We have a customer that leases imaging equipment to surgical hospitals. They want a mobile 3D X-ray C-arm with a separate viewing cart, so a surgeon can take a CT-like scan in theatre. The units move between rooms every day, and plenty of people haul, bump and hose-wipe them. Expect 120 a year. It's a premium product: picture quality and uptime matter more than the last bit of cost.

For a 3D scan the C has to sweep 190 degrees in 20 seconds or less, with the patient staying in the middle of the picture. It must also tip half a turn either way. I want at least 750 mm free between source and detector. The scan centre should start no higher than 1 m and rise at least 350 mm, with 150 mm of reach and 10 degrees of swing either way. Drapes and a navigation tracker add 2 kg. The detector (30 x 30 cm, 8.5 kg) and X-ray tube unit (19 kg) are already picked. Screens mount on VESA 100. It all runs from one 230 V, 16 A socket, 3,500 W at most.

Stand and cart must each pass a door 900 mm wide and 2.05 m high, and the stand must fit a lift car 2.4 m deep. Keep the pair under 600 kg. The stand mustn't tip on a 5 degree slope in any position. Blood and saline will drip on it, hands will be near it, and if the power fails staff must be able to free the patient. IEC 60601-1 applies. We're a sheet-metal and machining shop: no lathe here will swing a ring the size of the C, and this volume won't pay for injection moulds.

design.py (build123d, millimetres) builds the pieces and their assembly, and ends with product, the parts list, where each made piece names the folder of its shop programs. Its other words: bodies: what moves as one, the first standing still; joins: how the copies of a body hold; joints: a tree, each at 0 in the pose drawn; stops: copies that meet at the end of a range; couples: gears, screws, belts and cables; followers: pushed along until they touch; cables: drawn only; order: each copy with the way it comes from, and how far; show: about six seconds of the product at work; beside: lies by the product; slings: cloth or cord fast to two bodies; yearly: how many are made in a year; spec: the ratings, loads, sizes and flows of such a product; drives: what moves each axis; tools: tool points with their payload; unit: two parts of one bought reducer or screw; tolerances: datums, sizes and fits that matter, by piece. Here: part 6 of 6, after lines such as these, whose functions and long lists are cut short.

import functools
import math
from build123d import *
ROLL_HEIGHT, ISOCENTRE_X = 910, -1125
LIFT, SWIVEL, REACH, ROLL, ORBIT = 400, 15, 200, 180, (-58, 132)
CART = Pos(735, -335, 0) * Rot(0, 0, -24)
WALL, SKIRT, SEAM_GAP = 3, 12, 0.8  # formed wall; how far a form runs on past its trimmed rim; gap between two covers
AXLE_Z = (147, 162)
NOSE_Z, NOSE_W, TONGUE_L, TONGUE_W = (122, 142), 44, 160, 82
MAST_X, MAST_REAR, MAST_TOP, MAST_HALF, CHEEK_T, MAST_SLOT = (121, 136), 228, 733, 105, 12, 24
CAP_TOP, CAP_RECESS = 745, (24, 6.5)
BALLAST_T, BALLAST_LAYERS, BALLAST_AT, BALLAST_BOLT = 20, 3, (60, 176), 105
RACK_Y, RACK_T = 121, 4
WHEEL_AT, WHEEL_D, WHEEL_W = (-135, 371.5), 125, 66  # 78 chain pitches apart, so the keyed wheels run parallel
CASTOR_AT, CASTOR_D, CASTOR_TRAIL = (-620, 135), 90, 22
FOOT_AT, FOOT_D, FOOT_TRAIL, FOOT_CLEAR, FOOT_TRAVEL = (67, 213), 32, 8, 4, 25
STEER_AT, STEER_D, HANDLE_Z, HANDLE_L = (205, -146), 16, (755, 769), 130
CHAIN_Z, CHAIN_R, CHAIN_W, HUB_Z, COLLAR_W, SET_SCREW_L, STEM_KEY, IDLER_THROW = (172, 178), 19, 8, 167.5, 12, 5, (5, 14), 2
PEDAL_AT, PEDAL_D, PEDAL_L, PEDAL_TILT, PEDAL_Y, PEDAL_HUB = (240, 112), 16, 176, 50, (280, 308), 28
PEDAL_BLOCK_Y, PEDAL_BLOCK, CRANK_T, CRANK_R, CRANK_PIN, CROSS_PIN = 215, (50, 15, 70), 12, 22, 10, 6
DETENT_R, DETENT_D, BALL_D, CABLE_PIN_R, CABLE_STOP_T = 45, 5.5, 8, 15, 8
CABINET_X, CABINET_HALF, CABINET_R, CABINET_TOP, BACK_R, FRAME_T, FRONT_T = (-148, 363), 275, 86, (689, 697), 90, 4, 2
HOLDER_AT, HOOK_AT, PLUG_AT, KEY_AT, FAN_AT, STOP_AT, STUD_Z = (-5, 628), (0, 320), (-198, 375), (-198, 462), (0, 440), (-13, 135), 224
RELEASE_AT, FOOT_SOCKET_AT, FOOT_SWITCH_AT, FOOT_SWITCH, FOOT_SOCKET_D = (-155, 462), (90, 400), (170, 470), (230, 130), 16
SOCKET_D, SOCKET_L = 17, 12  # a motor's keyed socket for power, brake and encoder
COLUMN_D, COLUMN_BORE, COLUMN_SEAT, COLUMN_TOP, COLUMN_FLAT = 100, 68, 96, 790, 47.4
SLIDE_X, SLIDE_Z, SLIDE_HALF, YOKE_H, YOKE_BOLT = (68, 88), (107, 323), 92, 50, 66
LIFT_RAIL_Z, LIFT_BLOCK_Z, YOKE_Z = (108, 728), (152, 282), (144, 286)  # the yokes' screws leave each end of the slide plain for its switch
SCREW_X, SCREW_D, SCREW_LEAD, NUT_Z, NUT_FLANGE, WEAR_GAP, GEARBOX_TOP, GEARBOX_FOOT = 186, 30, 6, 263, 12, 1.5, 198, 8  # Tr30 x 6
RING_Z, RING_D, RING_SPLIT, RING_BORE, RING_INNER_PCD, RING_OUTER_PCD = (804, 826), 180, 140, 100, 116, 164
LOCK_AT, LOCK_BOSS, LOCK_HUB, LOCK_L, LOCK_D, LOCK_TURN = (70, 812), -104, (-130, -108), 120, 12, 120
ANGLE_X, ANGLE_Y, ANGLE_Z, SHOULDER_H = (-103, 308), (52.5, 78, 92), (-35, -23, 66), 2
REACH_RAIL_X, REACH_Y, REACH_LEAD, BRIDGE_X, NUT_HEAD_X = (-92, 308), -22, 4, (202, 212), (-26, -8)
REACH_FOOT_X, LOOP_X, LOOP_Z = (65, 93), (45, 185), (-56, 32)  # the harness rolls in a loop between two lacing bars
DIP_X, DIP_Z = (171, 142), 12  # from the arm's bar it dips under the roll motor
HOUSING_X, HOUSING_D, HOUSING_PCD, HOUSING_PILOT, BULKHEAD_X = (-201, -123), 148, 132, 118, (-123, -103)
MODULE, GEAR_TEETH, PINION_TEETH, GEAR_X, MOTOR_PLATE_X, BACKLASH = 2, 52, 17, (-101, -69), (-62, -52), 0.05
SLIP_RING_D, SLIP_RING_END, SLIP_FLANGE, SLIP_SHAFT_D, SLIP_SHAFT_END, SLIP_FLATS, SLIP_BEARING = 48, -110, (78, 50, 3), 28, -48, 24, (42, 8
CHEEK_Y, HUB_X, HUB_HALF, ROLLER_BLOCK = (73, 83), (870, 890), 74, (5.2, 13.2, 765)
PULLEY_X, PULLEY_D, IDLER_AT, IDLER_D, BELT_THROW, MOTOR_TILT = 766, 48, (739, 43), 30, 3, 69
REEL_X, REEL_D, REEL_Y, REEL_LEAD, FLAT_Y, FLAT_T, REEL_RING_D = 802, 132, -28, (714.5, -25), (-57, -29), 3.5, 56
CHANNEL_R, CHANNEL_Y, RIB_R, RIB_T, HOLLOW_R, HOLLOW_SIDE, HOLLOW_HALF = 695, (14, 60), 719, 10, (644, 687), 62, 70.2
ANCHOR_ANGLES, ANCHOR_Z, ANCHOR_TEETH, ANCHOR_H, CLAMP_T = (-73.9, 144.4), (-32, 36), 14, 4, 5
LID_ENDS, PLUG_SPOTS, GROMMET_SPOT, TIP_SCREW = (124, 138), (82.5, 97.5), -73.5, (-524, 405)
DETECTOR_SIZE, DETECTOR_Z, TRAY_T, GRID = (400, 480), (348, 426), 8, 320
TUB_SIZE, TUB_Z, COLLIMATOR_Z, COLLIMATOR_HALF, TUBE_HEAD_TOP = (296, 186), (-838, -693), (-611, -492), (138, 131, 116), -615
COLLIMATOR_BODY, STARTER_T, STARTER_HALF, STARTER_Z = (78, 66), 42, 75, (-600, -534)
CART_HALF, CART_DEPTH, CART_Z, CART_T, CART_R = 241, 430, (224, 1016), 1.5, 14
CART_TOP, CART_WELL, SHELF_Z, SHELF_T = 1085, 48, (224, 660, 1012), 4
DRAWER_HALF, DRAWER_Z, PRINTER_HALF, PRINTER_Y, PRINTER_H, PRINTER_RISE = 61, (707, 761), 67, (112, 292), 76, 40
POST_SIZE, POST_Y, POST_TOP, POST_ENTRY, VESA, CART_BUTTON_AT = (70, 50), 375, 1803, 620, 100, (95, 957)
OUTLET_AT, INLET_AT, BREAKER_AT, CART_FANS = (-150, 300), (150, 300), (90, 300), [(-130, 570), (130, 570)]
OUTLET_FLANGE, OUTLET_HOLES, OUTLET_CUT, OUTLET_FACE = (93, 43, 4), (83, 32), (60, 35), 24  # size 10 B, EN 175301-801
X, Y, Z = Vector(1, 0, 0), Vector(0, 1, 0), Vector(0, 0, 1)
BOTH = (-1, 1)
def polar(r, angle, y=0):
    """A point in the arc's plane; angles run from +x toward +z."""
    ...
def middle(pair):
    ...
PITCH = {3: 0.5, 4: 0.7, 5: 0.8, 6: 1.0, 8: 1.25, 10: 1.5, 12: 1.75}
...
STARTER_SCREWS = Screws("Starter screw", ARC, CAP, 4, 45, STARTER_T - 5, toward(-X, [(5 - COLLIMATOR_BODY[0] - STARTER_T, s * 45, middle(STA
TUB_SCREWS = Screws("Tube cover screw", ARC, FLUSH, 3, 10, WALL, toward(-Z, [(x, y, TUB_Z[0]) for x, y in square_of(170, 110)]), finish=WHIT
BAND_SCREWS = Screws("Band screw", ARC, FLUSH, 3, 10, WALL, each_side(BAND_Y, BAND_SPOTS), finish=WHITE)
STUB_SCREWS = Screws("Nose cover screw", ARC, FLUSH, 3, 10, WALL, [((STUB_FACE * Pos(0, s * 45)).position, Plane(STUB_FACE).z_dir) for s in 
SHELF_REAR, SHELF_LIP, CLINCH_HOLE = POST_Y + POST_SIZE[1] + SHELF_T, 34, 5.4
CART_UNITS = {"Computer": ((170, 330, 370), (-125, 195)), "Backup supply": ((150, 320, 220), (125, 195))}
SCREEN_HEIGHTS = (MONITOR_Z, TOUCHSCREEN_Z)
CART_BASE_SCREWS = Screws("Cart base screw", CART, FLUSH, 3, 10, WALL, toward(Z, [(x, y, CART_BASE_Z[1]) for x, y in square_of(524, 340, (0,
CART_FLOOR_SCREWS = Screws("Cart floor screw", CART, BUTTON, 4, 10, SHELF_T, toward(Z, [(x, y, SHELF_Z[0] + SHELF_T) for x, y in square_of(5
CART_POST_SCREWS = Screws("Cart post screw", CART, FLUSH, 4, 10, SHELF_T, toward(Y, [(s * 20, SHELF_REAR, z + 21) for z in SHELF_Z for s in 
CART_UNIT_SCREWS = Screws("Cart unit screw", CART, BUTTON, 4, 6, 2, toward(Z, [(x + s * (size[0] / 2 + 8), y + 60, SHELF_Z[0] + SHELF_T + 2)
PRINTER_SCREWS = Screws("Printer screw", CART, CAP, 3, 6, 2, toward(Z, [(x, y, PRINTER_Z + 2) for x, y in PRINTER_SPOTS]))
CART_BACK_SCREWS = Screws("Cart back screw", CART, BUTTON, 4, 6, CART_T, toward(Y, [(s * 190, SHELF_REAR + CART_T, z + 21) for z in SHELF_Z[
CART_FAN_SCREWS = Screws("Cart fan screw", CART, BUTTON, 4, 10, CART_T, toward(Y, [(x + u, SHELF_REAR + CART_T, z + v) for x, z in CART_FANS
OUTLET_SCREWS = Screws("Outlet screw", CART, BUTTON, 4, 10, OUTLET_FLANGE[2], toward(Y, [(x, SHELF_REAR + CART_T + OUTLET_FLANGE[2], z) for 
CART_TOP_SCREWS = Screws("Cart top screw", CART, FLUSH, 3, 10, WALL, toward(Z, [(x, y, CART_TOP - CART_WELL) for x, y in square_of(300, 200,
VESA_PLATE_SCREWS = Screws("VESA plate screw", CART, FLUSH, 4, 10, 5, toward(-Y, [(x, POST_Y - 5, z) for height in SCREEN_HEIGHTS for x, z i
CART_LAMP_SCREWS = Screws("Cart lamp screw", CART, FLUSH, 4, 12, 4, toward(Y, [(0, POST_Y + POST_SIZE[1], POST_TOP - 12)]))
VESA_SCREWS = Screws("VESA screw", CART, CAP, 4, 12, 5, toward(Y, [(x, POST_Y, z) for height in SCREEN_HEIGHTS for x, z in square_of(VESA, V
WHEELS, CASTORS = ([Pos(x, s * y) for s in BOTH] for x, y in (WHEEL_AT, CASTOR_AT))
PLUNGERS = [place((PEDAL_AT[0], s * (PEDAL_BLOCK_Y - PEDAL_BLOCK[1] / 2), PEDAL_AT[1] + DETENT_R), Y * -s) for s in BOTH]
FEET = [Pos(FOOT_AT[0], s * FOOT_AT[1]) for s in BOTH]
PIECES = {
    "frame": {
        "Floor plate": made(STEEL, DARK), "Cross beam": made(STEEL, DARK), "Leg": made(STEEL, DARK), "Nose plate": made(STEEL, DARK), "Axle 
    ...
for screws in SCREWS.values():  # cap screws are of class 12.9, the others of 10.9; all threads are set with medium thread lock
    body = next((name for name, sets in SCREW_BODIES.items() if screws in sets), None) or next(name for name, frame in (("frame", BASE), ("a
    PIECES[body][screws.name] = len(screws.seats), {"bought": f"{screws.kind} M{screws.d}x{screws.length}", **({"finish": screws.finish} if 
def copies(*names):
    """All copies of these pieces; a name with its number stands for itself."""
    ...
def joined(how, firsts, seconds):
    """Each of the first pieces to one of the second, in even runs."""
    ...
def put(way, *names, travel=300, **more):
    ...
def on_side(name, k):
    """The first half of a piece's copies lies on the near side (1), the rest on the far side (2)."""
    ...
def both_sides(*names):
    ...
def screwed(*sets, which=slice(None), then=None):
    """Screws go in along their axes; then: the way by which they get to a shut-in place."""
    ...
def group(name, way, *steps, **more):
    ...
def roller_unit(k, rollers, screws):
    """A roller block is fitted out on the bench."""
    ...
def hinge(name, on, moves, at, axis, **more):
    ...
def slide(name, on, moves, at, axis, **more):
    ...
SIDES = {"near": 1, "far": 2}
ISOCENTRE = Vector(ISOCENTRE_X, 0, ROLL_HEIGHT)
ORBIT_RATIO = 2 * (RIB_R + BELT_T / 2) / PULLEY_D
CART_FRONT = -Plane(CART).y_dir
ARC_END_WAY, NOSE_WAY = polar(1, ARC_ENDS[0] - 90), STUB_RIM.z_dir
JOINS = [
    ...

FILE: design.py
    *joined("weld", "Grab post", "Grab rail"), *joined("weld", "Pedestal wall", "Pedestal saddle"), *joined("weld", "Pedestal wall", "Detector tray"), *joined("weld", "Pedestal wall-1", "Pedestal wall-2"),
    *joined("weld", "Plinth", "Cart plate"), *joined("weld", "Cart shelf", "Cart shell"),
    *joined("clamp", "Yoke, Yoke cap", "Column"),
    *joined("press", "Steering bush", "Floor plate, Mast cap"), *joined("press", "Handle pin, Sprocket pin", "Steering shaft"), *joined("press", "Pedal pin, Crank pin", "Pedal shaft"), *joined("press", "Cable pin", "Brake crank"),
    *joined("press", "Panel standoff", "Near side frame, Far side frame"), *joined("press", "Cable bush", "Near side frame, Front cover"), *joined("press", "Board standoff", "Near rack"), *joined("press", "Lamp insert", "Lamp housing"),
    *joined("press", "Top bearing core, Thrust ring", "Lift screw"), *joined("press", "Lock pin", "Lock screw"), *joined("press", "Swivel stop, Lock stop", "Swivel collar"),
    *joined("press", "Steering seal", "Steering handle"), *joined("press", "Pinion bearing", "Bulkhead"),
    *joined("press", "Roll cup", "Roll housing"), *joined("press", "Roll cone, Roll gear", "Roll spindle"), *joined("press", "Roll seal", "Roll ring"),
    *joined("press", "Carriage dowel", "Near cheek, Far cheek"), *joined("press", "Pulley bearing core", "Orbit motor shaft"),
    *joined("press", "Pulley bearing", "Idler bracket"), *joined("press", "Arc plug, Service plug", "Arc"), *joined("press", "Plinth nut, Outlet nut", "Plinth, Cart back"),
    *joined("glue", "Roll pinion", "Roll motor shaft"), *joined("glue", "Orbit pulley", "Orbit motor shaft"),  # keyed, and slid on with retaining compound
    *joined("glue", "Far rail nose, Near rail nose", "Cabinet top"), *joined("glue", "Lamp lens", "Lamp housing"), *joined("glue", "Lamp module", "Front cover"), *joined("glue", "Keypad", "Deck"),
    *joined("glue", "Lift scale", "Column"), *joined("glue", "Lock cap", "Lock lever"), *joined("glue", "Reach scale", "Arm bottom"), *joined("glue", "Pointer", "Near carriage cover, Far carriage cover"),
    *joined("crimp", "Inner race wire, Outer race wire", "Arc"), *joined("glue", "Brake lining", "Brake band"), *joined("glue", "Swivel pad", "Column cap"), *joined("glue", "Deck seal", "Cabinet top"),
    *joined("glue", "Laser window", "Detector cover, Collimator cover"), *joined("glue", "Proximity sensor-1, Proximity sensor-2", "Detector cover"), *joined("glue", "Proximity sensor-3", "Collimator cover"),
    *joined("glue", "Orbit scale, Encoder tape", "Arc"), *joined("glue", "Front bellows, Rear bellows", "Arm bottom"), *joined("glue", "Front bellows, Rear bellows", "Saddle"),
    *joined("glue", "Collimator seal, Tube cover seal", "Collimator cover, Tube cover"),
    *joined("glue", "Right cart corner, Left cart corner", "Cart top"), *joined("glue", "Bay frame", "Cart shell"), *joined("glue", "Bay", "Bay frame"),
    *joined("rests", "Hand switch", "Switch holder-1"), *joined("rests", "Lift crank", "Switch holder-2")]

ORDER = [
    # base frame, running gear and ballast
    *put(None, "Floor plate"), *put(Z, "Cross beam"), *put(-X, "Leg"), *put(-X, "Nose plate"), *put(Z, "Axle plate"),
    *group("mast", Z, put(None, "Mast plate"), put(-Y, "Near mast cheek"), put(Y, "Far mast cheek"), screwed(MAST_SCREWS)),  # the plate spaces the cheeks while they are welded, and comes out for the frame's coat
    *put(-Z, "Castor head", "Castor fork", "Castor pusher", "Castor wheel"), *put(-Z, "Wheel head", "Wheel fork", "Wheel pusher", "Main wheel"), *screwed(WHEEL_SCREWS), *put(-Z, "Anti-tip foot", "Foot roller"),
    *(step for k in range(BALLAST_LAYERS) for step in put(Z, f"Ballast-{2 * k + 1}", f"Ballast-{2 * k + 2}")), *put(Z, "Transformer", "Battery"), *screwed(BALLAST_BOLTS, TRANSFORMER_BOLTS),
    *put(Z, "Pedal block"), *(step for name, k in SIDES.items() for step in group(f"{name} crank", Z, put(None, f"Brake crank-{k}"), put(Y * (3 - 2 * k), f"Cable pin-{k}"))),
    *put(-Y, "Pedal shaft", travel=650), *put(polar(1, CRANK_PIN), "Crank pin"), *put(Z, "Cable stop"), *screwed(PEDAL_BLOCK_SCREWS), *put(Z, "Cable adjuster"),
    *put(-Y, "Plunger body-1", "Plunger ball-1"), *put(Y, "Plunger body-2", "Plunger ball-2"),
    # lift
    *put(Z, "Lift rail", travel=650), *screwed(LIFT_RAIL_SCREWS, then=Z * 650), *put(-X, "Lift switch", travel=80), *put(X, "Lift switch nut", travel=20), *put(Z, "Lift buffer-1"),
    *put(Z, "Lift shim"), *put(Z, "Lift gearmotor", "Lift hub"), *put(Z, "Lift gearmotor washer"), *screwed(GEARBOX_SCREWS),
    *group("slide", Z, put(None, "Slide plate"), put(X, "Lift block"), screwed(LIFT_BLOCK_SCREWS),
           group("lift screw", X, put(None, "Lift screw"), put(-Z, "Thrust housing", "Thrust ring"),  # both bearings are pressed on at the bench, the top one after the nut
                 group("lift nut", Z, put(None, "Lift bracket"), put(-Z, "Lift nut", "Safety nut"), screwed(LIFT_NUT_SCREWS), travel=600), put(Z, "Top bearing", "Top bearing core")), screwed(NUT_BRACKET_SCREWS),
           put(-X, "Yoke"), screwed(YOKE_FOOT_SCREWS), put(-X, "Column"), put(-X, "Yoke cap"), screwed(YOKE_SCREWS), put(-Y, "Lift scale"), travel=650),
    *(step for copy, seat in zip(copies(THRUST_SCREWS.name), THRUST_SCREWS.seats) for step in put(None, copy, path=[[0, 0, THRUST_SCREWS.length + 1], [0, seat.position.Y, 0], [0, 0, 600]])),
    # electrics and steering
    *group("drives", Z, put(None, "Near rack"), put(Y, "Board standoff"), put(-Y, "Stop and brake board", "Servo drive", "Controller", "Contactor", "Supply 24 V", "Rack lacing bar"), screwed(BOARD_SCREWS), screwed(UNIT_SCREWS, which=slice(14))),
    *group("supplies", Z, put(None, "Far rack"), put(Y, "Inverter", "Supply 48 V", "Mains filter", "Generator contactor", "Capacitor store"), screwed(UNIT_SCREWS, which=slice(14, None))), *screwed(RACK_SCREWS),
    *put(Z, "Sprocket", "Chain idler", "Steering bush-1"), *put(X, "Hub set screw"),
    *group("steering", Z, put(None, "Steering shaft"), put(-Z, "Handle sprocket"), put(-Y, "Sprocket pin"), put(Z, "Steering collar"), put(X, "Collar set screw"), travel=700),
    *group("mast cap", Z, put(None, "Mast cap"), put(-Z, "Lift buffer-2"), put(Z, "Steering bush-2")), *put(Z, "Mast cap washer"), *screwed(MAST_CAP_SCREWS),
    *put(None, "Chain", in_place="wound"), *screwed(CHAIN_IDLER_SCREWS),  # laid, closed with its link and tightened while the frame is still open
    # cabinet
    *group("near frame", -Y, put(None, "Near side frame"), put(Y, *copies("Panel standoff")[:len(STANDOFF_SPOTS)]), put(-Y, "Cable bush-1")),
    *group("far frame", Y, put(None, "Far side frame"), put(-Y, *copies("Panel standoff")[len(STANDOFF_SPOTS):])), *screwed(FRAME_SCREWS),
    *put(Z, "Leg spacer"), *put(Z, "Leg cover"), *screwed(LEG_SCREWS), *group("guard", Z, put(None, "Wheel guard"), put(Y, "Guard end-1"), put(-Y, "Guard end-2")), *screwed(GUARD_SCREWS),
    *group("back", X, put(None, "Back panel"), put(-X, "Fan"), put(X, "Trunk connector", "Key switch", "Release switch", "Foot socket"), put(-X, *copies("Panel nut")[1:], "Foot socket nut"), screwed(FAN_SCREWS, PLUG_SCREWS)), *screwed(BACK_SCREWS),
    *group("top", -X, put(None, "Cabinet top"), put(Z, "Far deck rail", "Near deck rail"), screwed(RAIL_SCREWS), put(Z, "Far rail nose", "Near rail nose"), travel=650), *screwed(TOP_SCREWS),
    *group("front", None, put(None, "Front cover"), put(-X, "Lamp module", "Earth stud"), put(X, "Earth nut", "Cable bush-2"),
           group("lamp", -X, put(None, "Lamp housing"), put(X, "Lamp insert"), put(LAMP_FACE.z_dir, "Lamp lens")), screwed(LAMP_SCREWS), path=[[0, 0, 8], [-400, 0, 0]]), *screwed(FRONT_SCREWS),
    *put(X, "Hood"), *screwed(HOOD_SCREWS),
    *group("deck", Z, put(None, "Deck"), put(Z, "Keypad", "Stop button"), put(-Z, "Panel nut-1")), *put(Z, "Wiper lip"), *put(Z, "Wiper"), *screwed(WIPER_SCREWS, DECK_SCREWS),
    *put(None, "Deck seal", in_place="poured"), *group("handle", Z, put(None, "Steering handle"), put(-Z, "Steering seal")), *put(-Y, "Handle pin"),
    *put(-Y, "Near side panel"), *put(Y, "Far side panel"), *both_sides("Switch holder", "Cable hook"), *screwed(PANEL_SCREWS, FITTING_SCREWS), *put(Z, "Hand switch", "Lift crank", "Foot switch"),
    *both_sides("Pedal"), *put(polar(1, 90 - PEDAL_TILT), "Pedal pin"),
    # swivel and cross arm
    *put(Z, "Column cap"), *screwed(CAP_SCREWS), *put(Z, "Swivel pad"), *put(Z, "Swivel outer ring", "Swivel inner ring"), *screwed(RING_SCREWS),
    *group("arm", Z, put(None, "Roll housing"), put(-X, "Roll cup-1", "Roll cone-1"), put(X, "Roll cup-2", "Roll cone-2"), put(X, "Bulkhead"), screwed(HOUSING_SCREWS),
           put(X, "Far arm angle", "Near arm angle", "Reach buffer-1", "Reach buffer-2", "Pinion bearing"), screwed(BULKHEAD_SCREWS),
           put(-X, "Arm face"), group("ring", -X, put(None, "Roll ring"), put(X, "Roll seal")), screwed(ROLL_RING_SCREWS), put(-X, "Roll spindle"), put(X, "Spindle nut"), put(Z, "Gear key"), put(X, "Roll gear"),
           put(X, "Gear half"), put(X, "Gear retainer"), screwed(RETAINER_SCREWS, SPLIT_SCREWS),
           put(-Z, "Reach rail"), screwed(REACH_RAIL_SCREWS), put(X, "Reach block-1", "Reach block-3"), put(X, "Reach block-2", "Reach block-4"), put(-Z, "Saddle"), screwed(REACH_BLOCK_SCREWS),
           put(-Z, "Arm bottom"), screwed(ARM_BOTTOM_SCREWS), put(-Z, "Front bellows", "Rear bellows"),
           group("collar", -Z, put(None, "Swivel collar"), group("brake", -Z, put(None, "Brake band"), put(Z, "Band lug"), put(Z, "Brake lining")),
                 put(Y, "Band adjuster"), put(Y, "Adjuster nut"), put(-Y, "Lock stop")), screwed(COLLAR_SCREWS)),
    *screwed(SADDLE_SCREWS), *put(-X, "Swivel stop"), *put(-Y, "Swivel pin"),
    *put(-Y, "Lock screw"), *put(-Y, "Lock lever"), *put(-Z, "Lock pin", travel=26), *put(-Y, "Lock cap"),
    *group("roll drive", None, put(None, "Motor plate"), put(X, "Roll motor", "Roll motor shaft"), screwed(ROLL_MOTOR_SCREWS), put(-X, "Roll pinion"), path=[[48, 0, 0], [0, 0, 200]]),
    *put(None, "Arm lacing bar", path=[[0, -10, 0], [45, 0, 0], [0, 0, 200]]),
    *group("reach drive", Z, put(None, "Bridge"), put(X, "Reach motor", "Reach screw"), screwed(REACH_MOTOR_SCREWS), put(-X, "Reach buffer-3"), put(-X, "Reach bracket"), put(-X, "Reach nut"), screwed(REACH_NUT_SCREWS)),
    *screwed(REACH_BRACKET_SCREWS, CROSS_PLATE_SCREWS), *put(None, "Saddle lacing bar", path=[[0, 9, 0], [153, 0, 0], [0, 0, 250]]),
    *put(-X, "Hub plate"), *screwed(HUB_SCREWS), *put(-X, "Slip ring", "Slip ring shaft"), *screwed(SLIP_RING_SCREWS),
    *put(Z, "Arm top"), *screwed(ARM_TOP_SCREWS), *both_sides("Handle spacer", "Reach scale"), *put(X, "Arm handle"), *screwed(ARM_HANDLE_SCREWS),
    # carriage
    *group("orbit drive", Y, put(None, "Far cheek"), put(-Y, "Orbit motor", "Orbit motor shaft"), screwed(ORBIT_MOTOR_SCREWS), put(-Y, "Orbit pulley")),
    *roller_unit(1, slice(4, 8), slice(2, 4)), *roller_unit(2, slice(4), slice(2)),
    *group("idlers", -Y, put(None, "Idler bracket"), put(Y, "Pulley bearing", "Pulley bearing core"), put(Y, "Belt idler"), screwed(BELT_IDLER_SCREWS), put(-X, "Orbit encoder"), screwed(HEAD_SCREWS)), *screwed(IDLER_BRACKET_SCREWS),
    *group("reel", -Y, put(None, "Near cheek"), put(Y, "Cable reel"), screwed(REEL_SCREWS)), *both_sides("Carriage dowel"), *screwed(CHEEK_SCREWS),
    # arc and imaging chain
    *group("arc", -X, put(None, "Arc"), put(None, "Inner race wire", "Outer race wire", in_place="threaded"), both_sides("Wire lock"), put(None, "Encoder tape", in_place="wound"),
           put(-Z, "Trim weight", turn={"at": list(ISOCENTRE), "axis": list(Y), "angle": -52}), screwed(TRIM_SCREWS), both_sides("Trim set screw"), put(polar(-1, middle(LID_ENDS)), "Lid"), screwed(LID_SCREWS),
           group("tip", -Z, put(None, "Tip cap"), put(Z, "Tip stop")), screwed(TIP_SCREWS), both_sides("Orbit scale", "Arc plug", "Service plug"),
           *(group(f"grab rail {k}", Y * s, put(None, f"Grab rail-{k}"), put(Y, f"Grab post-{2 * k - 1}", f"Grab post-{2 * k}")) for k, (_, s) in enumerate(GRAB_POSTS[::2], 1)), screwed(POST_SCREWS),
           turn={"at": list(ISOCENTRE), "axis": list(Y), "angle": -98}),
    *(step for k, a in enumerate(ANCHOR_ANGLES, 1) for step in put(polar(1, a), f"Belt anchor-{k}")), *put(None, "Orbit belt", "Belt bight", in_place="threaded"),
    *(step for k, a in enumerate(ANCHOR_ANGLES, 1) for step in put(polar(1, a), f"Belt clamp-{k}")), *screwed(CLAMP_SCREWS),
    *put(None, "Orbit cable", in_place="threaded"), *screwed(CABLE_ANCHOR_SCREWS), *put(polar(1, CABLE_ANCHOR), "Orbit stop"), *screwed(ORBIT_STOP_SCREWS),
    *put(-Y, "Near carriage cover", "Near carriage top"), *put(Y, "Far carriage cover", "Far carriage top"), *screwed(BORDER_SCREWS, DARK_SCREWS, WHITE_SCREWS), *both_sides("Pointer"),
    *put(ARC_END_WAY, "Cradle end-1"), *screwed(END_SCREWS), *put(-X, "Tube head"), *put(-Y, "Cradle cheek-1"), *put(Y, "Cradle cheek-2"),
    *group("nose", NOSE_WAY, put(None, "Cradle end-2"), put(NOSE_WAY, "Nose weight"), screwed(NOSE_SCREWS)), *both_sides("Tube head washer"), *screwed(CRADLE_SCREWS, TUBE_SCREWS),
    *put(Z, "Collimator"), *screwed(COLLIMATOR_SCREWS, then=Z * 200), *put(Z, "Laser-3", "Laser-4"), *put(Z, "Starter"), *screwed(STARTER_SCREWS),
    *group("collimator cover", Z, put(None, "Collimator cover"), put(Z, "Laser window-3", "Laser window-4"), put(-Z, "Proximity sensor-3", "Collimator seal")),
    *group("tube cover", -Z, put(None, "Tube cover"), put(Z, "Tube cover seal")), *put(NOSE_WAY, "Nose cover"), *both_sides("Band spacer", "Band"),
    *screwed(COLLIMATOR_COVER_SCREWS, TUB_SCREWS, STUB_SCREWS, BAND_SCREWS),
    *group("pedestal", -Z, put(None, "Detector tray"), put(Z, "Pedestal wall-1"), put(Z, "Pedestal wall-2"), put(Z, "Pedestal saddle")), *screwed(PEDESTAL_SCREWS, then=-Z * 400),
    *put(-Z, "Detector", "Laser-1", "Laser-2"), *put(Z, "Detector washer"), *screwed(DETECTOR_SCREWS),
    *group("detector cover", -Z, put(None, "Detector cover"), put(-Z, "Laser window-1", "Laser window-2"), put(Z, "Proximity sensor-1", "Proximity sensor-2")), *put(-Z, "Grid"), *screwed(DETECTOR_COVER_SCREWS, GRID_SCREWS),

    # viewing cart
    *group("cart", X, put(None, "Cart plate"), group("plinth", Z, put(None, "Plinth"), put(-Z, "Plinth nut")), put(-Z, "Cart castor", "Cart wheel"), put(Z, "Cart base"), screwed(CART_BASE_SCREWS),
           group("cart body", Z, put(None, "Cart shell"), put(-CART_FRONT, "Cart shelf"), put(CART_FRONT, "Power button"), put(-CART_FRONT, "Cart panel nut-3", travel=450)),
           screwed(CART_FLOOR_SCREWS, then=Z * 200 - CART_FRONT * 450),
           put(None, *CART_UNITS, path=[[0, 0, SHELF_LIP], list(CART_FRONT * -450)]), screwed(CART_UNIT_SCREWS, then=Z * 200 - CART_FRONT * 450),
           *(put(None, name, path=[[0, 0, SHELF_LIP + 10], list(CART_FRONT * -450)]) for name in ("Printer spacer", "Printer")), screwed(PRINTER_SCREWS, then=Z * 100 - CART_FRONT * 450),
           put(Z, "Cart post", travel=850), screwed(CART_POST_SCREWS), put(CART_FRONT, "Bay"), put(CART_FRONT, "Bay frame"),
           group("cart back", -CART_FRONT, put(None, "Cart back"), put(-CART_FRONT, "Cart inlet", "Cart outlet", "Cart breaker"), put(CART_FRONT, *copies("Cart panel nut")[:2], "Outlet nut", "Cart fan"),
                 screwed(CART_FAN_SCREWS, OUTLET_SCREWS)), screwed(CART_BACK_SCREWS),
           put(Z, "Top spacer"), put(Z, "Cart top"), screwed(CART_TOP_SCREWS), put(Z, "Right cart corner", "Left cart corner"), put(CART_FRONT, "VESA plate"), screwed(VESA_PLATE_SCREWS),
           put(Z, "Touchscreen", "Touchscreen glass"), put(CART_FRONT, "Monitor", "Monitor glass"), screwed(VESA_SCREWS), put(Z, "Cart lamp"), screwed(CART_LAMP_SCREWS))]


# ---------------------------------------------------------------- cables
def cable(d, *runs, finish="black rubber"):
    """runs: a body and the corners of the way on it, which are rounded; from one run to the next the cable hangs free."""
    through = []
    for body, *corners in runs:
        points = [Vector(corner) for corner in corners]
        ways = [(b - a).normalized() for a, b in zip(points, points[1:])]
        stations = [(points[0], ways[0])]
        for corner, before, after in zip(points[1:], ways, ways[1:]):
            reach = 3.5 * d * math.tan(math.radians(before.get_angle(after) / 2))
            stations += [(corner - before * reach, before), (corner + after * reach, after)]
        through += [[body, [round(v, 1) for v in point], [round(v, 3) for v in way]] for point, way in (*stations, (points[-1], ways[-1]))]
    return {"d": d, "finish": finish, "through": through}


def wired(d, *corners, **look):
    return cable(d, ("frame", *corners), **look)


def from_board(plug, out):
    """A lead's first two corners: at its plug on the board, and out from it."""
    x, z = BOARD_AT[0] + BOARD_PLUGS[plug][0], BOARD_AT[1] + BOARD_PLUGS[plug][1]
    return (x, RACK_T - RACK_Y - BOARD_RISE - BOARD_T - 7, z), (x, out, z)


def up_the_column(k, d, start, onward):
    """One of the four cables that hang in a loop before the column, rise through it, and roll in a second loop between the lacing bars of saddle and arm."""
    (x, y, z), lane, (low, high) = COLUMN_LANES[k], LOOP_Y[k], (ROLL_HEIGHT + z for z in LOOP_Z)
    hang, entry, dip = (HANG_X, *start[-1][1:]), middle(YOKE_Z) + z, [(DIP_X[0], lane, LOOP_Z[1]), (DIP_X[1], lane, DIP_Z)]
    return cable(d, ("frame", *start, hang, (*hang[:2], HANG_Z)), ("column", (-70, y, entry), (x, y, entry), (x, y, COLUMN_TOP - 90)),
                 ("saddle", (-10, 0.75 * lane - 8, COLUMN_TOP + 10), (-10, lane, low), (LOOP_X[0], lane, low)), ("arm", (LOOP_X[1], lane, high), *((x, y, ROLL_HEIGHT + z) for x, y, z in dip + onward)))


def from_drive(k, y):
    return [(DRIVE_X[k], y, 510), (DRIVE_X[k], y, RACK_BAR_AT[1] + 9)]


def on_cart(*corners):
    return [(CART * Pos(*corner)).position for corner in corners]


def in_arc(*corners):
    return [ISOCENTRE + Vector(corner) for corner in corners]


DRIVE_X, HOLLOW_MID, SLIP_LEADS_X = [x for x, _ in UNITS["Servo drive"][2]], middle(HOLLOW_R), HUB_X[0] - SLIP_FLANGE[2]
CABLE_PIN_TOP, CART_UNIT_TOP = PEDAL_AT[1] + polar(CABLE_PIN_R, CABLE_PIN_ANGLE).Z + CROSS_PIN / 2, SHELF_Z[0] + SHELF_T + CART_UNITS["Computer"][0][2]
OUTLET_TOP = OUTLET_AT[1] + OUTLET_CUT[1] / 2 - 0.5
MOTOR_CABLE, IMAGING_CABLE, HANG_X, HANG_Z, COLUMN_LANES = 8, 11, -100, 430, [(-4, -7, 7), (14, 8, -6), (14, -7, -7), (-4, 7, 7)]
# Rails: 230 V 16 A comes in at the cart's inlet and passes its breaker, to the backup supply and, by the hybrid outlet and the trunk, to the stand.
#   There it passes breaker and filter to the 3 kVA transformer, which feeds both supplies and, through the generator's contactor, the capacitor store.
#   The store gives the inverter its 5 kW pulses (10 ms, 30 a second) and draws 1.8 kW; with anode, filament and orbit running a scan takes 2.5 kW in the stand, 3.3 kW with the cart.
#   48 V 25 A through the contactor to the four servo drives (15 A, 30 A peak). Each has one hybrid cable to its motor, brake and encoder: lift, reach, roll, orbit.
#   The orbit's read head plugs into its motor. Every axis runs only while its key is held, and stops when a proximity sensor or its current finds something in the way.
#   24 V 15 A to the battery's charger and, fused at 8 A, to the stop and brake board, which feeds controller, arc, fan, brakes, contactors and lamps (5 A in all).
#   Key switch and stop button lie in series with the board's two relays. They drop both contactors, the drives' torque enable, the brakes' 24 V and both exposure switches.
#   The controller reads back each relay and the contactor, and arms them again only after all have dropped and a key is pressed.
#   Hand switch and foot switch enable the inverter by a wire of their own; its X-ray contact lights the stand's lamp and, through the trunk, the cart's.
#   The release switch gives the battery's 24 V straight to the brakes of all four axes, with or without mains: the balanced C is then moved by its rails, and the lift by its crank. A keypad frees orbit, roll and reach in use.
#   Lift switches go through the board to the controller; the keypads go straight there. The controller leads drives and inverter by CAN.
#   The imaging cable takes the inverter's output, earth, 230 V from the generator's contactor, 24 V and data through the roll's slip ring to the reel's; the orbit's cable ends on each side of the first.
#   The flat cable takes them on to tube head, starter, collimator, detector, lasers and proximity sensors. The starter feeds the tube's stator (3 cores) and filament (2) from the 230 V, led by CAN.
#   The workstation feeds touchscreen (USB-C) and cart fans (12 V), and the power button wakes it. Cabinet and cart have an earth lead each; cores of the motor cables earth arm and carriage.
# Each cable is one line, whatever its cores; the plugs, the ties on the lacing bars, the hand switch's coil and the lead to the wall are left out
CABLES = [
    wired(12, (CABINET_X[1] + 22, PLUG_AT[0], PLUG_AT[1] - 55), (CABINET_X[1] + 22, PLUG_AT[0], 230), (385, -60, 6), (560, 260, 6),
          *on_cart((OUTLET_AT[0], 560, 6), (OUTLET_AT[0], 560, OUTLET_AT[1]), (OUTLET_AT[0], SHELF_REAR + CART_T + OUTLET_FACE, OUTLET_AT[1])), finish="light grey rubber"),  # the trunk
    wired(6, (343, *PLUG_AT), (318, *PLUG_AT), (318, PLUG_AT[0], 300), (347, -140, 300), (347, 150, 300), (320, 150, 300)),
    wired(6, (260, 150, 245), (154, 150, 245)), wired(6, (154, 170, 310), (182.5, 170, 310)), wired(6, (210, 186, 350), (210, 186, 445)), wired(6, (160, 170, 530), (140, 170, 530)),
    wired(5, (195, 182, 350), (195, 182, 428), (140, 182, 428)),
    wired(6, (154, 212, 322), (290, 212, 322), (290, 212, 360)), wired(6, (154, 200, 215), (347, 200, 215), (347, -170, 215), (280, -170, 215), (280, -170, 255)),
    wired(6, (290, 150, 550), (290, 150, 578), (347, 150, 578), (347, -150, 578), (275, -150, 578), (275, -150, 550), finish="red rubber"),
    wired(6, (252.5, -180, 530), (DRIVE_X[3] + 20, -180, 530), finish="red rubber"),
    *(wired(5, (a + 4, -180, 630), (a + 4, -180, 655), (b - 4, -180, 655), (b - 4, -180, 630), finish="red rubber") for a, b in zip(DRIVE_X, DRIVE_X[1:])),
    wired(4, (CABINET_X[0] + 12, 0, STUD_Z), (-120, 0, STUD_Z), (-120, 90, 204), (-70, 242, 204), (280, 242, 204), (280, 242, 250), (280, 172, 250), finish="green rubber"),
    wired(MOTOR_CABLE, *from_drive(3, -200), (230, -200, RACK_BAR_AT[1] + 9), (230, -200, 240), (300, -140, 165), (300, -4, 165)),
    wired(4, *from_board("supply", -175), (250, -175, 381)), wired(4, *from_board("contactor", -172), (275, -172, 449), (275, -172, 470)),
    wired(5, *from_board("drives", -155), (DRIVE_X[1], -155, 480), (DRIVE_X[1], -155, 510)),
    *(wired(4, *corners, (*corners[1][:2], 330)) for corners in (from_board("controller", -152), from_board("monitor", -152))),
    wired(4, *from_board("key", -190), (215, -190, 425), (270, KEY_AT[0], 440), (300, *KEY_AT), (323, *KEY_AT)), wired(4, (335, KEY_AT[0] + 11, KEY_AT[1]), (335, RELEASE_AT[0] - 11, RELEASE_AT[1])),
    wired(4, (150, -205, 212), (262, -205, 212), (262, -205, 255)), wired(4, (150, -220, 200), (242, -228, 230), (242, -228, 415), (305, -155, 430), (305, *RELEASE_AT), (323, *RELEASE_AT)),
    wired(3, *from_board("fan", -150), (40, -150, 350), (180, -165, 350), (180, -165, 394), (180, -70, 394), (300, -56, 394), (334, -56, 394)),
    wired(3, *from_board("lift switches", -162), (18, -162, 405), (176, -175, 405), (176, -80, 405), (156, -45, 405), (156, -45, 239), (156, 96, 239), (156, 96, SWITCH_Z[0] + 3), (156, 35, SWITCH_Z[0]), (SWITCH_X + 50, 35, SWITCH_Z[0])),
    wired(3, (SWITCH_X + 50, 35, SWITCH_Z[1]), (156, 35, SWITCH_Z[1]), (156, 55, 690), (138.5, 46, 260), (140.5, 35, SWITCH_Z[0] + 3)),
    wired(3, (*KEYPAD_LEADS[0], ON_DECK), (*KEYPAD_LEADS[0], 672), (150, -135, 672), (150, -135, 300), (100, -135, 300)),
    wired(3, (*KEYPAD_LEADS[1], ON_DECK), (*KEYPAD_LEADS[1], 674), (242, 142, 674), (242, -128, 674), (160, -128, 674), (160, -128, 280), (100, -128, 280)),
    wired(4, *from_board("hand switch", -228), (HOLDER_AT[0], -228, HAND_LEAD_Z), (HOLDER_AT[0], -CABINET_HALF - 25, HAND_LEAD_Z), (HOLDER_AT[0], -CABINET_HALF - 25, HOLDER_AT[1] - 56), finish="white rubber"),
    wired(4, *from_board("foot switch", -183), (-29, -183, 400), (186, -183, 400), (186, -78, 400), (262, -62, 400), (262, *FOOT_SOCKET_AT), (CABINET_X[1] - 24, *FOOT_SOCKET_AT)),
    wired(6, (CABINET_X[1] + 13, *FOOT_SOCKET_AT), (420, *FOOT_SOCKET_AT), (420, 300, 3), (340, FOOT_SWITCH_AT[1], 7), (FOOT_SWITCH_AT[0] + FOOT_SWITCH[0] / 2, FOOT_SWITCH_AT[1], 7), finish="light grey rubber"),
    wired(4, (100, -150, 250), (140, -150, 250), (140, -236, 250), (352, -226, 250), (352, PLUG_AT[0], 320), (352, PLUG_AT[0], PLUG_AT[1] - 19)),
    wired(3, *from_board("lamps", -236), (40, -236, 428), (349, -222, 428), (349, PLUG_AT[0], 414), (349, PLUG_AT[0], PLUG_AT[1] + 19)),
    *(cable(3, ("pedal", *((BOWDEN_AT[0], s * BOWDEN_AT[1], CABLE_PIN_TOP + rise) for rise in (0, 5))),  # Bowden cables to the wheels' brakes; wire and sheath are one line
            ("frame", *((BOWDEN_AT[0], s * BOWDEN_AT[1], z) for z in (PEDAL_BLOCK_TOP - 4, 203)), (185, s * 248, 186), (-100, s * 248, 186), (WHEEL_AT[0], s * 300, 188), (WHEEL_AT[0], s * WHEEL_AT[1], CHAIN_Z[1] + 1.5))) for s in BOTH),
    wired(4, (DRIVE_X[0] - 7, -140, 330), (DRIVE_X[0] - 7, -140, 510)),
    *(wired(d, *start, (x, start[-1][1], z), (x, -78, z), (252, -58, z), (252, 58, z), (x, 78, z), (x, y, z), (140, y, z)) for d, start, x, y, z in (
        (5, [(100, -146, 315), (191, -146, 315)], 191, 160, 408), (5, from_board("generator", -158) + ((186, -158, 449),), 186, 150, 413), (4, from_board("arc", -152), 188, 170, 387))),
    wired(4, (140, 140, 392), (215, 140, 392), (215, 140, 350)),
    wired(4, *from_board("stop", -238), (18, -238, 675), (-110, -238, 675), (-110, STOP_AT[1], 675), (*STOP_AT, 675), (*STOP_AT, ON_DECK - 40)),
    wired(3, *from_board("lamps", -246), (40, -247, 470), (-10, -247, 500), (-134, -200, 600), (-134, 0, 600), (-134, 0, LAMP_LEAD_Z), (-164, 0, LAMP_LEAD_Z), (-164, 0, 646), (-152, 0, 646)),
    up_the_column(0, MOTOR_CABLE, from_drive(1, -182), [(95, LOOP_Y[0], DIP_Z), (95, LOOP_Y[0], REACH_LEAD_Z), (240, LOOP_Y[0], REACH_LEAD_Z), (REACH_SOCKET_X, REACH_Y, REACH_LEAD_Z), (REACH_SOCKET_X, REACH_Y, 20 + SOCKET_L)]),
    up_the_column(1, IMAGING_CABLE, [(-50, 170, 500)], [(55, LOOP_Y[1], DIP_Z), (0, 3, -5), (SLIP_SHAFT_END, 3, -5)]),
    up_the_column(2, MOTOR_CABLE, from_drive(0, -172), [(20, LOOP_Y[2], DIP_Z), (-30, 5, 7), (SLIP_SHAFT_END, 5, 7)]),
    cable(IMAGING_CABLE, ("carriage", *in_arc((SLIP_LEADS_X, -10, 0), (856, -10, 0), (830, middle((REEL_Y, BRACKET_Y[1])), 0), (REEL_X + REEL_HUB / 2, middle((REEL_Y, BRACKET_Y[1])), 0)))),
    cable(MOTOR_CABLE, ("carriage", *in_arc((SLIP_LEADS_X, ORBIT_SOCKET.Y, 0), (ORBIT_SOCKET.X, ORBIT_SOCKET.Y, 0), ORBIT_SOCKET - Z * (SOCKET_L + SOCKET_D / 2)))),
    up_the_column(3, MOTOR_CABLE, from_drive(2, -192), [(128, LOOP_Y[3], DIP_Z), (108, LOOP_Y[3] + 6, DIP_Z), (ROLL_SOCKET_X, LOOP_Y[3] + 6, DIP_Z)]),
    cable(4, ("carriage", *in_arc((708, HEAD_LEAD[0], 12), (708, *HEAD_LEAD), (800, *HEAD_LEAD), (800, HEAD_LEAD[0], 85), (800, GEARBOX_Y + 0.5, 85)))),
    cable(8, ("arc", *in_arc(polar(HOLLOW_MID, CABLE_ANCHOR - 0.8, middle(FLAT_Y) + 4), (108, -30, -660)))),
    cable(5, ("arc", *in_arc(polar(HOLLOW_MID + 5, CABLE_ANCHOR - 0.8, middle(FLAT_Y) + 4), (115, -39, -664), (115, -71, -635), (115, -71, -590), (-COLLIMATOR_BODY[0], -71, -590)))),
    cable(5, ("arc", *in_arc((-105, 0, STARTER_Z[0]), (-105, 0, TUBE_HEAD_TOP)))),
    cable(5, ("arc", *in_arc(polar(HOLLOW_MID - 5, CABLE_ANCHOR - 0.8, middle(FLAT_Y) + 4), (115, -20, -645), (115, -20, -585), (COLLIMATOR_BODY[0], -20, -585)))),  # 24 V and CAN to the collimator, its lasers and its sensor
    cable(6, ("arc", *in_arc(polar(HOLLOW_MID, CABLE_ANCHOR + 0.8, middle(FLAT_Y) + 4), *(polar(HOLLOW_MID + 3, a) for a in range(-60, 90, 15)), (0, 0, HOLLOW_MID + 8), (0, 0, 407)))),
    cable(3, ("arc", *in_arc((0, -130, 395), (0, LASER_SPOTS[0][1] + 6, 395)))), cable(3, ("arc", *in_arc((-110, 0, 395), (LASER_SPOTS[1][0] + 6, 0, 395)))),
    *(cable(3, ("arc", *in_arc((40, s * 130, 395), (40, s * SENSOR_Y, 395), (40, s * SENSOR_Y, DETECTOR_Z[0] + WALL + GUARD_SENSOR[2])))) for s in BOTH),
    cable(3, ("arc", *in_arc((-78, 0, -525), (SENSOR_X, 0, -525), (SENSOR_X, 0, COLLIMATOR_Z[1] - WALL - GUARD_SENSOR[2])))),
    cable(3, ("arc", *in_arc((78, 0, -540), (TUBE_LASER_SPOTS[0][0] - 6, 0, -540)))), cable(3, ("arc", *in_arc((30, 66, -540), (30, 77, -540), (4.5, 77, -540)))),
    *(wired(5, *on_cart((-70, 330 - 20 * k, CART_UNIT_TOP), (-70, 330 - 20 * k, POST_ENTRY), (8 * k - 4, 330 - 20 * k, POST_ENTRY), (8 * k - 4, 402, POST_ENTRY), (8 * k - 4, 402, z), (8 * k - 4, POST_Y - 5, z))) for k, z in enumerate(SCREEN_HEIGHTS)),
    wired(3, *on_cart((OUTLET_AT[0], 412, OUTLET_TOP), (OUTLET_AT[0], 412, 450), (-30, 366, 480), (-30, 364, POST_ENTRY - 7), (0, 364, POST_ENTRY - 7), (0, 414, POST_ENTRY - 7), (0, 414, POST_TOP - 25))),
    wired(6, *on_cart((INLET_AT[0] - 11, 405, BREAKER_AT[1]), (BREAKER_AT[0] + 11, 405, BREAKER_AT[1]))),
    wired(6, *on_cart((BREAKER_AT[0], 400, 311), (BREAKER_AT[0], 400, 350), (60, 367.5, 380), (-70, 367.5, 380), (OUTLET_AT[0], 400, 350), (OUTLET_AT[0], 400, OUTLET_TOP))),
    wired(6, *on_cart((50, 200, 400), (-40, 200, 400))), *(wired(6, *on_cart((x, SHELF_REAR + CART_T - 40, z), (x, y, z))) for (x, z), y in ((OUTLET_AT, 360), (BREAKER_AT, 355))),
    wired(4, *on_cart((INLET_AT[0], 400, 289), (INLET_AT[0], 400, 250), (120, 366, 242), (25, 366, 242), (25, 323, 232)), finish="green rubber"),
    wired(3, *on_cart((-75, 360, 530), (-75, SHELF_REAR - 25, 530))), wired(3, *on_cart((-40, 340, 530), (75, 340, 530), (75, SHELF_REAR - 25, 530))),
    wired(4, *on_cart((CART_BUTTON_AT[0], 40, CART_BUTTON_AT[1]), (CART_BUTTON_AT[0], 300, CART_BUTTON_AT[1]), (8, 352, 900), (8, 352, 642), (-100, 280, 642), (-100, 280, CART_UNIT_TOP))),
    wired(4, *on_cart((-110, 300, CART_UNIT_TOP), (-110, 300, 635), (0, 352, 635), (0, 356, 740), (0, PRINTER_Y[1], 740)))]

product = {
    "name": "Mobile 3D C-arm",
    "yearly": 120,
    "pieces": {name: piece if "bought" in piece else {"folder": name.lower().replace(" ", "_"), **piece} for group_ in PIECES.values() for name, (_, piece) in group_.items()},
    "bodies": {**{body: copies(*PIECES[body]) for body in PIECES if body not in ("cart", "forks", "wheels", "balls")},
               **{f"{name} {body}": [copy for piece in pieces for copy in on_side(piece, k)] for name, k in SIDES.items()
                  for body, pieces in (("fork", ("Wheel fork", "Wheel pusher", "Sprocket", "Hub set screw")), ("wheel", ("Main wheel",)), ("castor", ("Castor fork", "Castor pusher")), ("castor wheel", ("Castor wheel",)), ("ball", ("Plunger ball",)), ("foot", ("Foot roller",)))}},
    "joins": JOINS,
    "joints": [
        slide("lift", "frame", "column", (MAST_X[0], 0, middle(SLIDE_Z)), Z, range=[0, LIFT]),
        hinge("swivel", "column", "saddle", (0, 0, middle(RING_Z)), Z, range=[-SWIVEL, SWIVEL], after={"lock": LOCK_TURN}, holds_by=["Brake lining-1", "Swivel outer ring-1"]),
        {**hinge("lock", "saddle", "lock", (LOCK_AT[0], LOCK_BOSS, LOCK_AT[1]), -Y, range=[0, LOCK_TURN]), "type": "screw", "pitch": PITCH[LOCK_D]},
        slide("reach", "saddle", "arm", (0, 0, ROLL_HEIGHT + ANGLE_Z[0]), -X, range=[0, REACH]),
        hinge("roll", "arm", "carriage", (middle(HOUSING_X), 0, ROLL_HEIGHT), X, range=[-ROLL, ROLL]),
        hinge("orbit", "carriage", "arc", ISOCENTRE, Y, range=list(ORBIT)),  # roll and orbit end at their drives' set limits; half a degree beyond, the orbit's buffers meet their stops
        hinge("lift rotor", "frame", "lift rotor", (SCREW_X, 0, GEARBOX_TOP), -Z),
        hinge("reach rotor", "arm", "reach rotor", (BRIDGE_X[1], REACH_Y, ROLL_HEIGHT), X),
        hinge("roll rotor", "arm", "roll rotor", (MOTOR_PLATE_X[1], PINION_AT[0], ROLL_HEIGHT + PINION_AT[1]), X),
        hinge("orbit rotor", "carriage", "orbit rotor", ISOCENTRE + Vector(PULLEY_X, GEARBOX_Y, 0), Y),
        hinge("steering", "frame", "steering", (*STEER_AT, CAP_TOP), Z),
        hinge("pedal", "frame", "pedal", (PEDAL_AT[0], PEDAL_BLOCK_Y, PEDAL_AT[1]), -Y, range=[0, PEDAL_TILT], holds_by=["Plunger ball-1", "Brake crank-1"]),
        *(slide(f"{name} ball", "frame", f"{name} ball", plunger.position, -Plane(plunger).z_dir, range=[0, 2.5]) for name, plunger in zip(SIDES, PLUNGERS)),
        *(slide(f"{name} foot", "frame", f"{name} foot", foot.position + Z * FOOT_SLEEVE_Z, Z, range=[0, FOOT_TRAVEL]) for name, foot in zip(SIDES, FEET)),
        *(joint for (name, _), wheel, castor in zip(SIDES.items(), WHEELS, CASTORS) for joint in (
            hinge(f"{name} fork", "frame", f"{name} fork", wheel.position + Z * AXLE_Z[0], Z),
            hinge(f"{name} wheel", f"{name} fork", f"{name} wheel", wheel.position + Z * WHEEL_D / 2, Y),
            hinge(f"{name} castor", "frame", f"{name} castor", castor.position + Z * (NOSE_Z[0] - 12), Z),
            hinge(f"{name} castor wheel", f"{name} castor", f"{name} castor wheel", castor.position + Vector(CASTOR_TRAIL, 0, CASTOR_D / 2), Y)))],
    "stops": [{"joint": "lift", "at": 0, "between": ["Slide plate-1", "Lift buffer-1"]}, {"joint": "lift", "at": LIFT, "between": ["Slide plate-1", "Lift buffer-2"]},
              *({"joint": "swivel", "at": -s * SWIVEL, "between": ["Swivel stop-1", f"Swivel pad-{k}"]} for k, s in enumerate(BOTH, 1)),
              *({"joint": f"{name} foot", "at": at, "between": [f"Foot roller-{k}", f"Anti-tip foot-{k}"]} for name, k in SIDES.items() for at in (0, FOOT_TRAVEL)),
              {"joint": "reach", "at": 0, "between": ["Reach block-1", "Reach buffer-1"]}, {"joint": "reach", "at": REACH, "between": ["Reach bracket-1", "Reach buffer-3"]},
              {"joint": "lock", "at": LOCK_TURN, "between": ["Lock lever-1", "Lock stop-1"]},
              *({"joint": "pedal", "at": at, "between": ["Brake crank-1", "Floor plate-1"]} for at in (0, PEDAL_TILT))],
    "couples": [{"follows": "lift rotor", "drive": "lift", "ratio": 360 / SCREW_LEAD, "between": ["Lift screw-1", "Lift nut-1"], "unit": True},
                {"follows": "reach rotor", "drive": "reach", "ratio": -360 / REACH_LEAD, "between": ["Reach screw-1", "Reach nut-1"], "unit": True},
                {"follows": "roll rotor", "drive": "roll", "ratio": -GEAR_TEETH / PINION_TEETH, "between": ["Roll pinion-1", "Roll gear-1"]},
                {"follows": "orbit rotor", "drive": "orbit", "ratio": ORBIT_RATIO, "between": ["Orbit pulley-1", "Orbit belt-1"], "unit": True},  # the belt is clamped at both ends and works as a rack
                *({"follows": f"{name} fork", "drive": "steering", "between": [f"Sprocket-{k}", "Handle sprocket-1"], "belt": "Chain-1"} for name, k in SIDES.items())],
    "followers": [{"joint": f"{name} ball", "between": [f"Plunger ball-{k}", f"Brake crank-{k}"], "toward": -1} for name, k in SIDES.items()],
    "slings": [[f"{end} bellows-1", "saddle", "arm"] for end in ("Front", "Rear")],
    "beside": ["Foot switch-1"],
    "drives": [{"joint": "lift", "by": ["Lift gearmotor-1", "Lift hub-1"], "rated": 4500, "peak": 9000, "speed": 20, "brake": True},
               {"joint": "reach", "by": ["Reach motor-1", "Reach screw-1"], "rated": 450, "peak": 1300, "speed": 20, "brake": True},
               {"joint": "roll", "by": ["Roll motor-1", "Roll motor shaft-1"], "rated": 140, "peak": 280, "speed": 9, "brake": True},
               {"joint": "orbit", "by": ["Orbit motor-1", "Orbit motor shaft-1"], "rated": 300, "peak": 600, "speed": 12, "brake": True}],
    "tools": [{"on": "Grid-1", "at": list(ISOCENTRE + Z * DETECTOR_Z[0]), "payload_kg": 2}],  # drapes and a navigation tracker
    "tolerances": {"together": [*([piece, cheek] for piece in ("Hub plate", "Roller block") for cheek in ("Near cheek", "Far cheek")),  # pin holes are reamed through both
                                ["Steering handle", "Steering shaft"], ["Pedal", "Pedal shaft"], ["Brake crank", "Pedal shaft"], ["Lock lever", "Lock screw"]]},
    "cables": CABLES,
    "order": ORDER,
    "show": [{"move": {"lock": LOCK_TURN, "lift": 250, "reach": 150}, "seconds": 1.2}, {"move": {"swivel": 10, "roll": 25}, "seconds": 1}, {"move": {"swivel": 0, "roll": 0}, "seconds": 0.8},
             {"move": {"lock": 0, "orbit": ORBIT[0]}, "seconds": 1}, {"move": {"orbit": ORBIT[1]}, "seconds": 2.5, "steady": True}, {"move": {"orbit": 0, "lift": 0, "reach": 0}, "seconds": 1.5}],
    "spec": {"grams": 540000, "volts": 230, "watts": 3500, "mates": [["VESA plate-1", "VESA 100"]]},  # the mass is an estimate: stand 420 kg, cart 120 kg
}
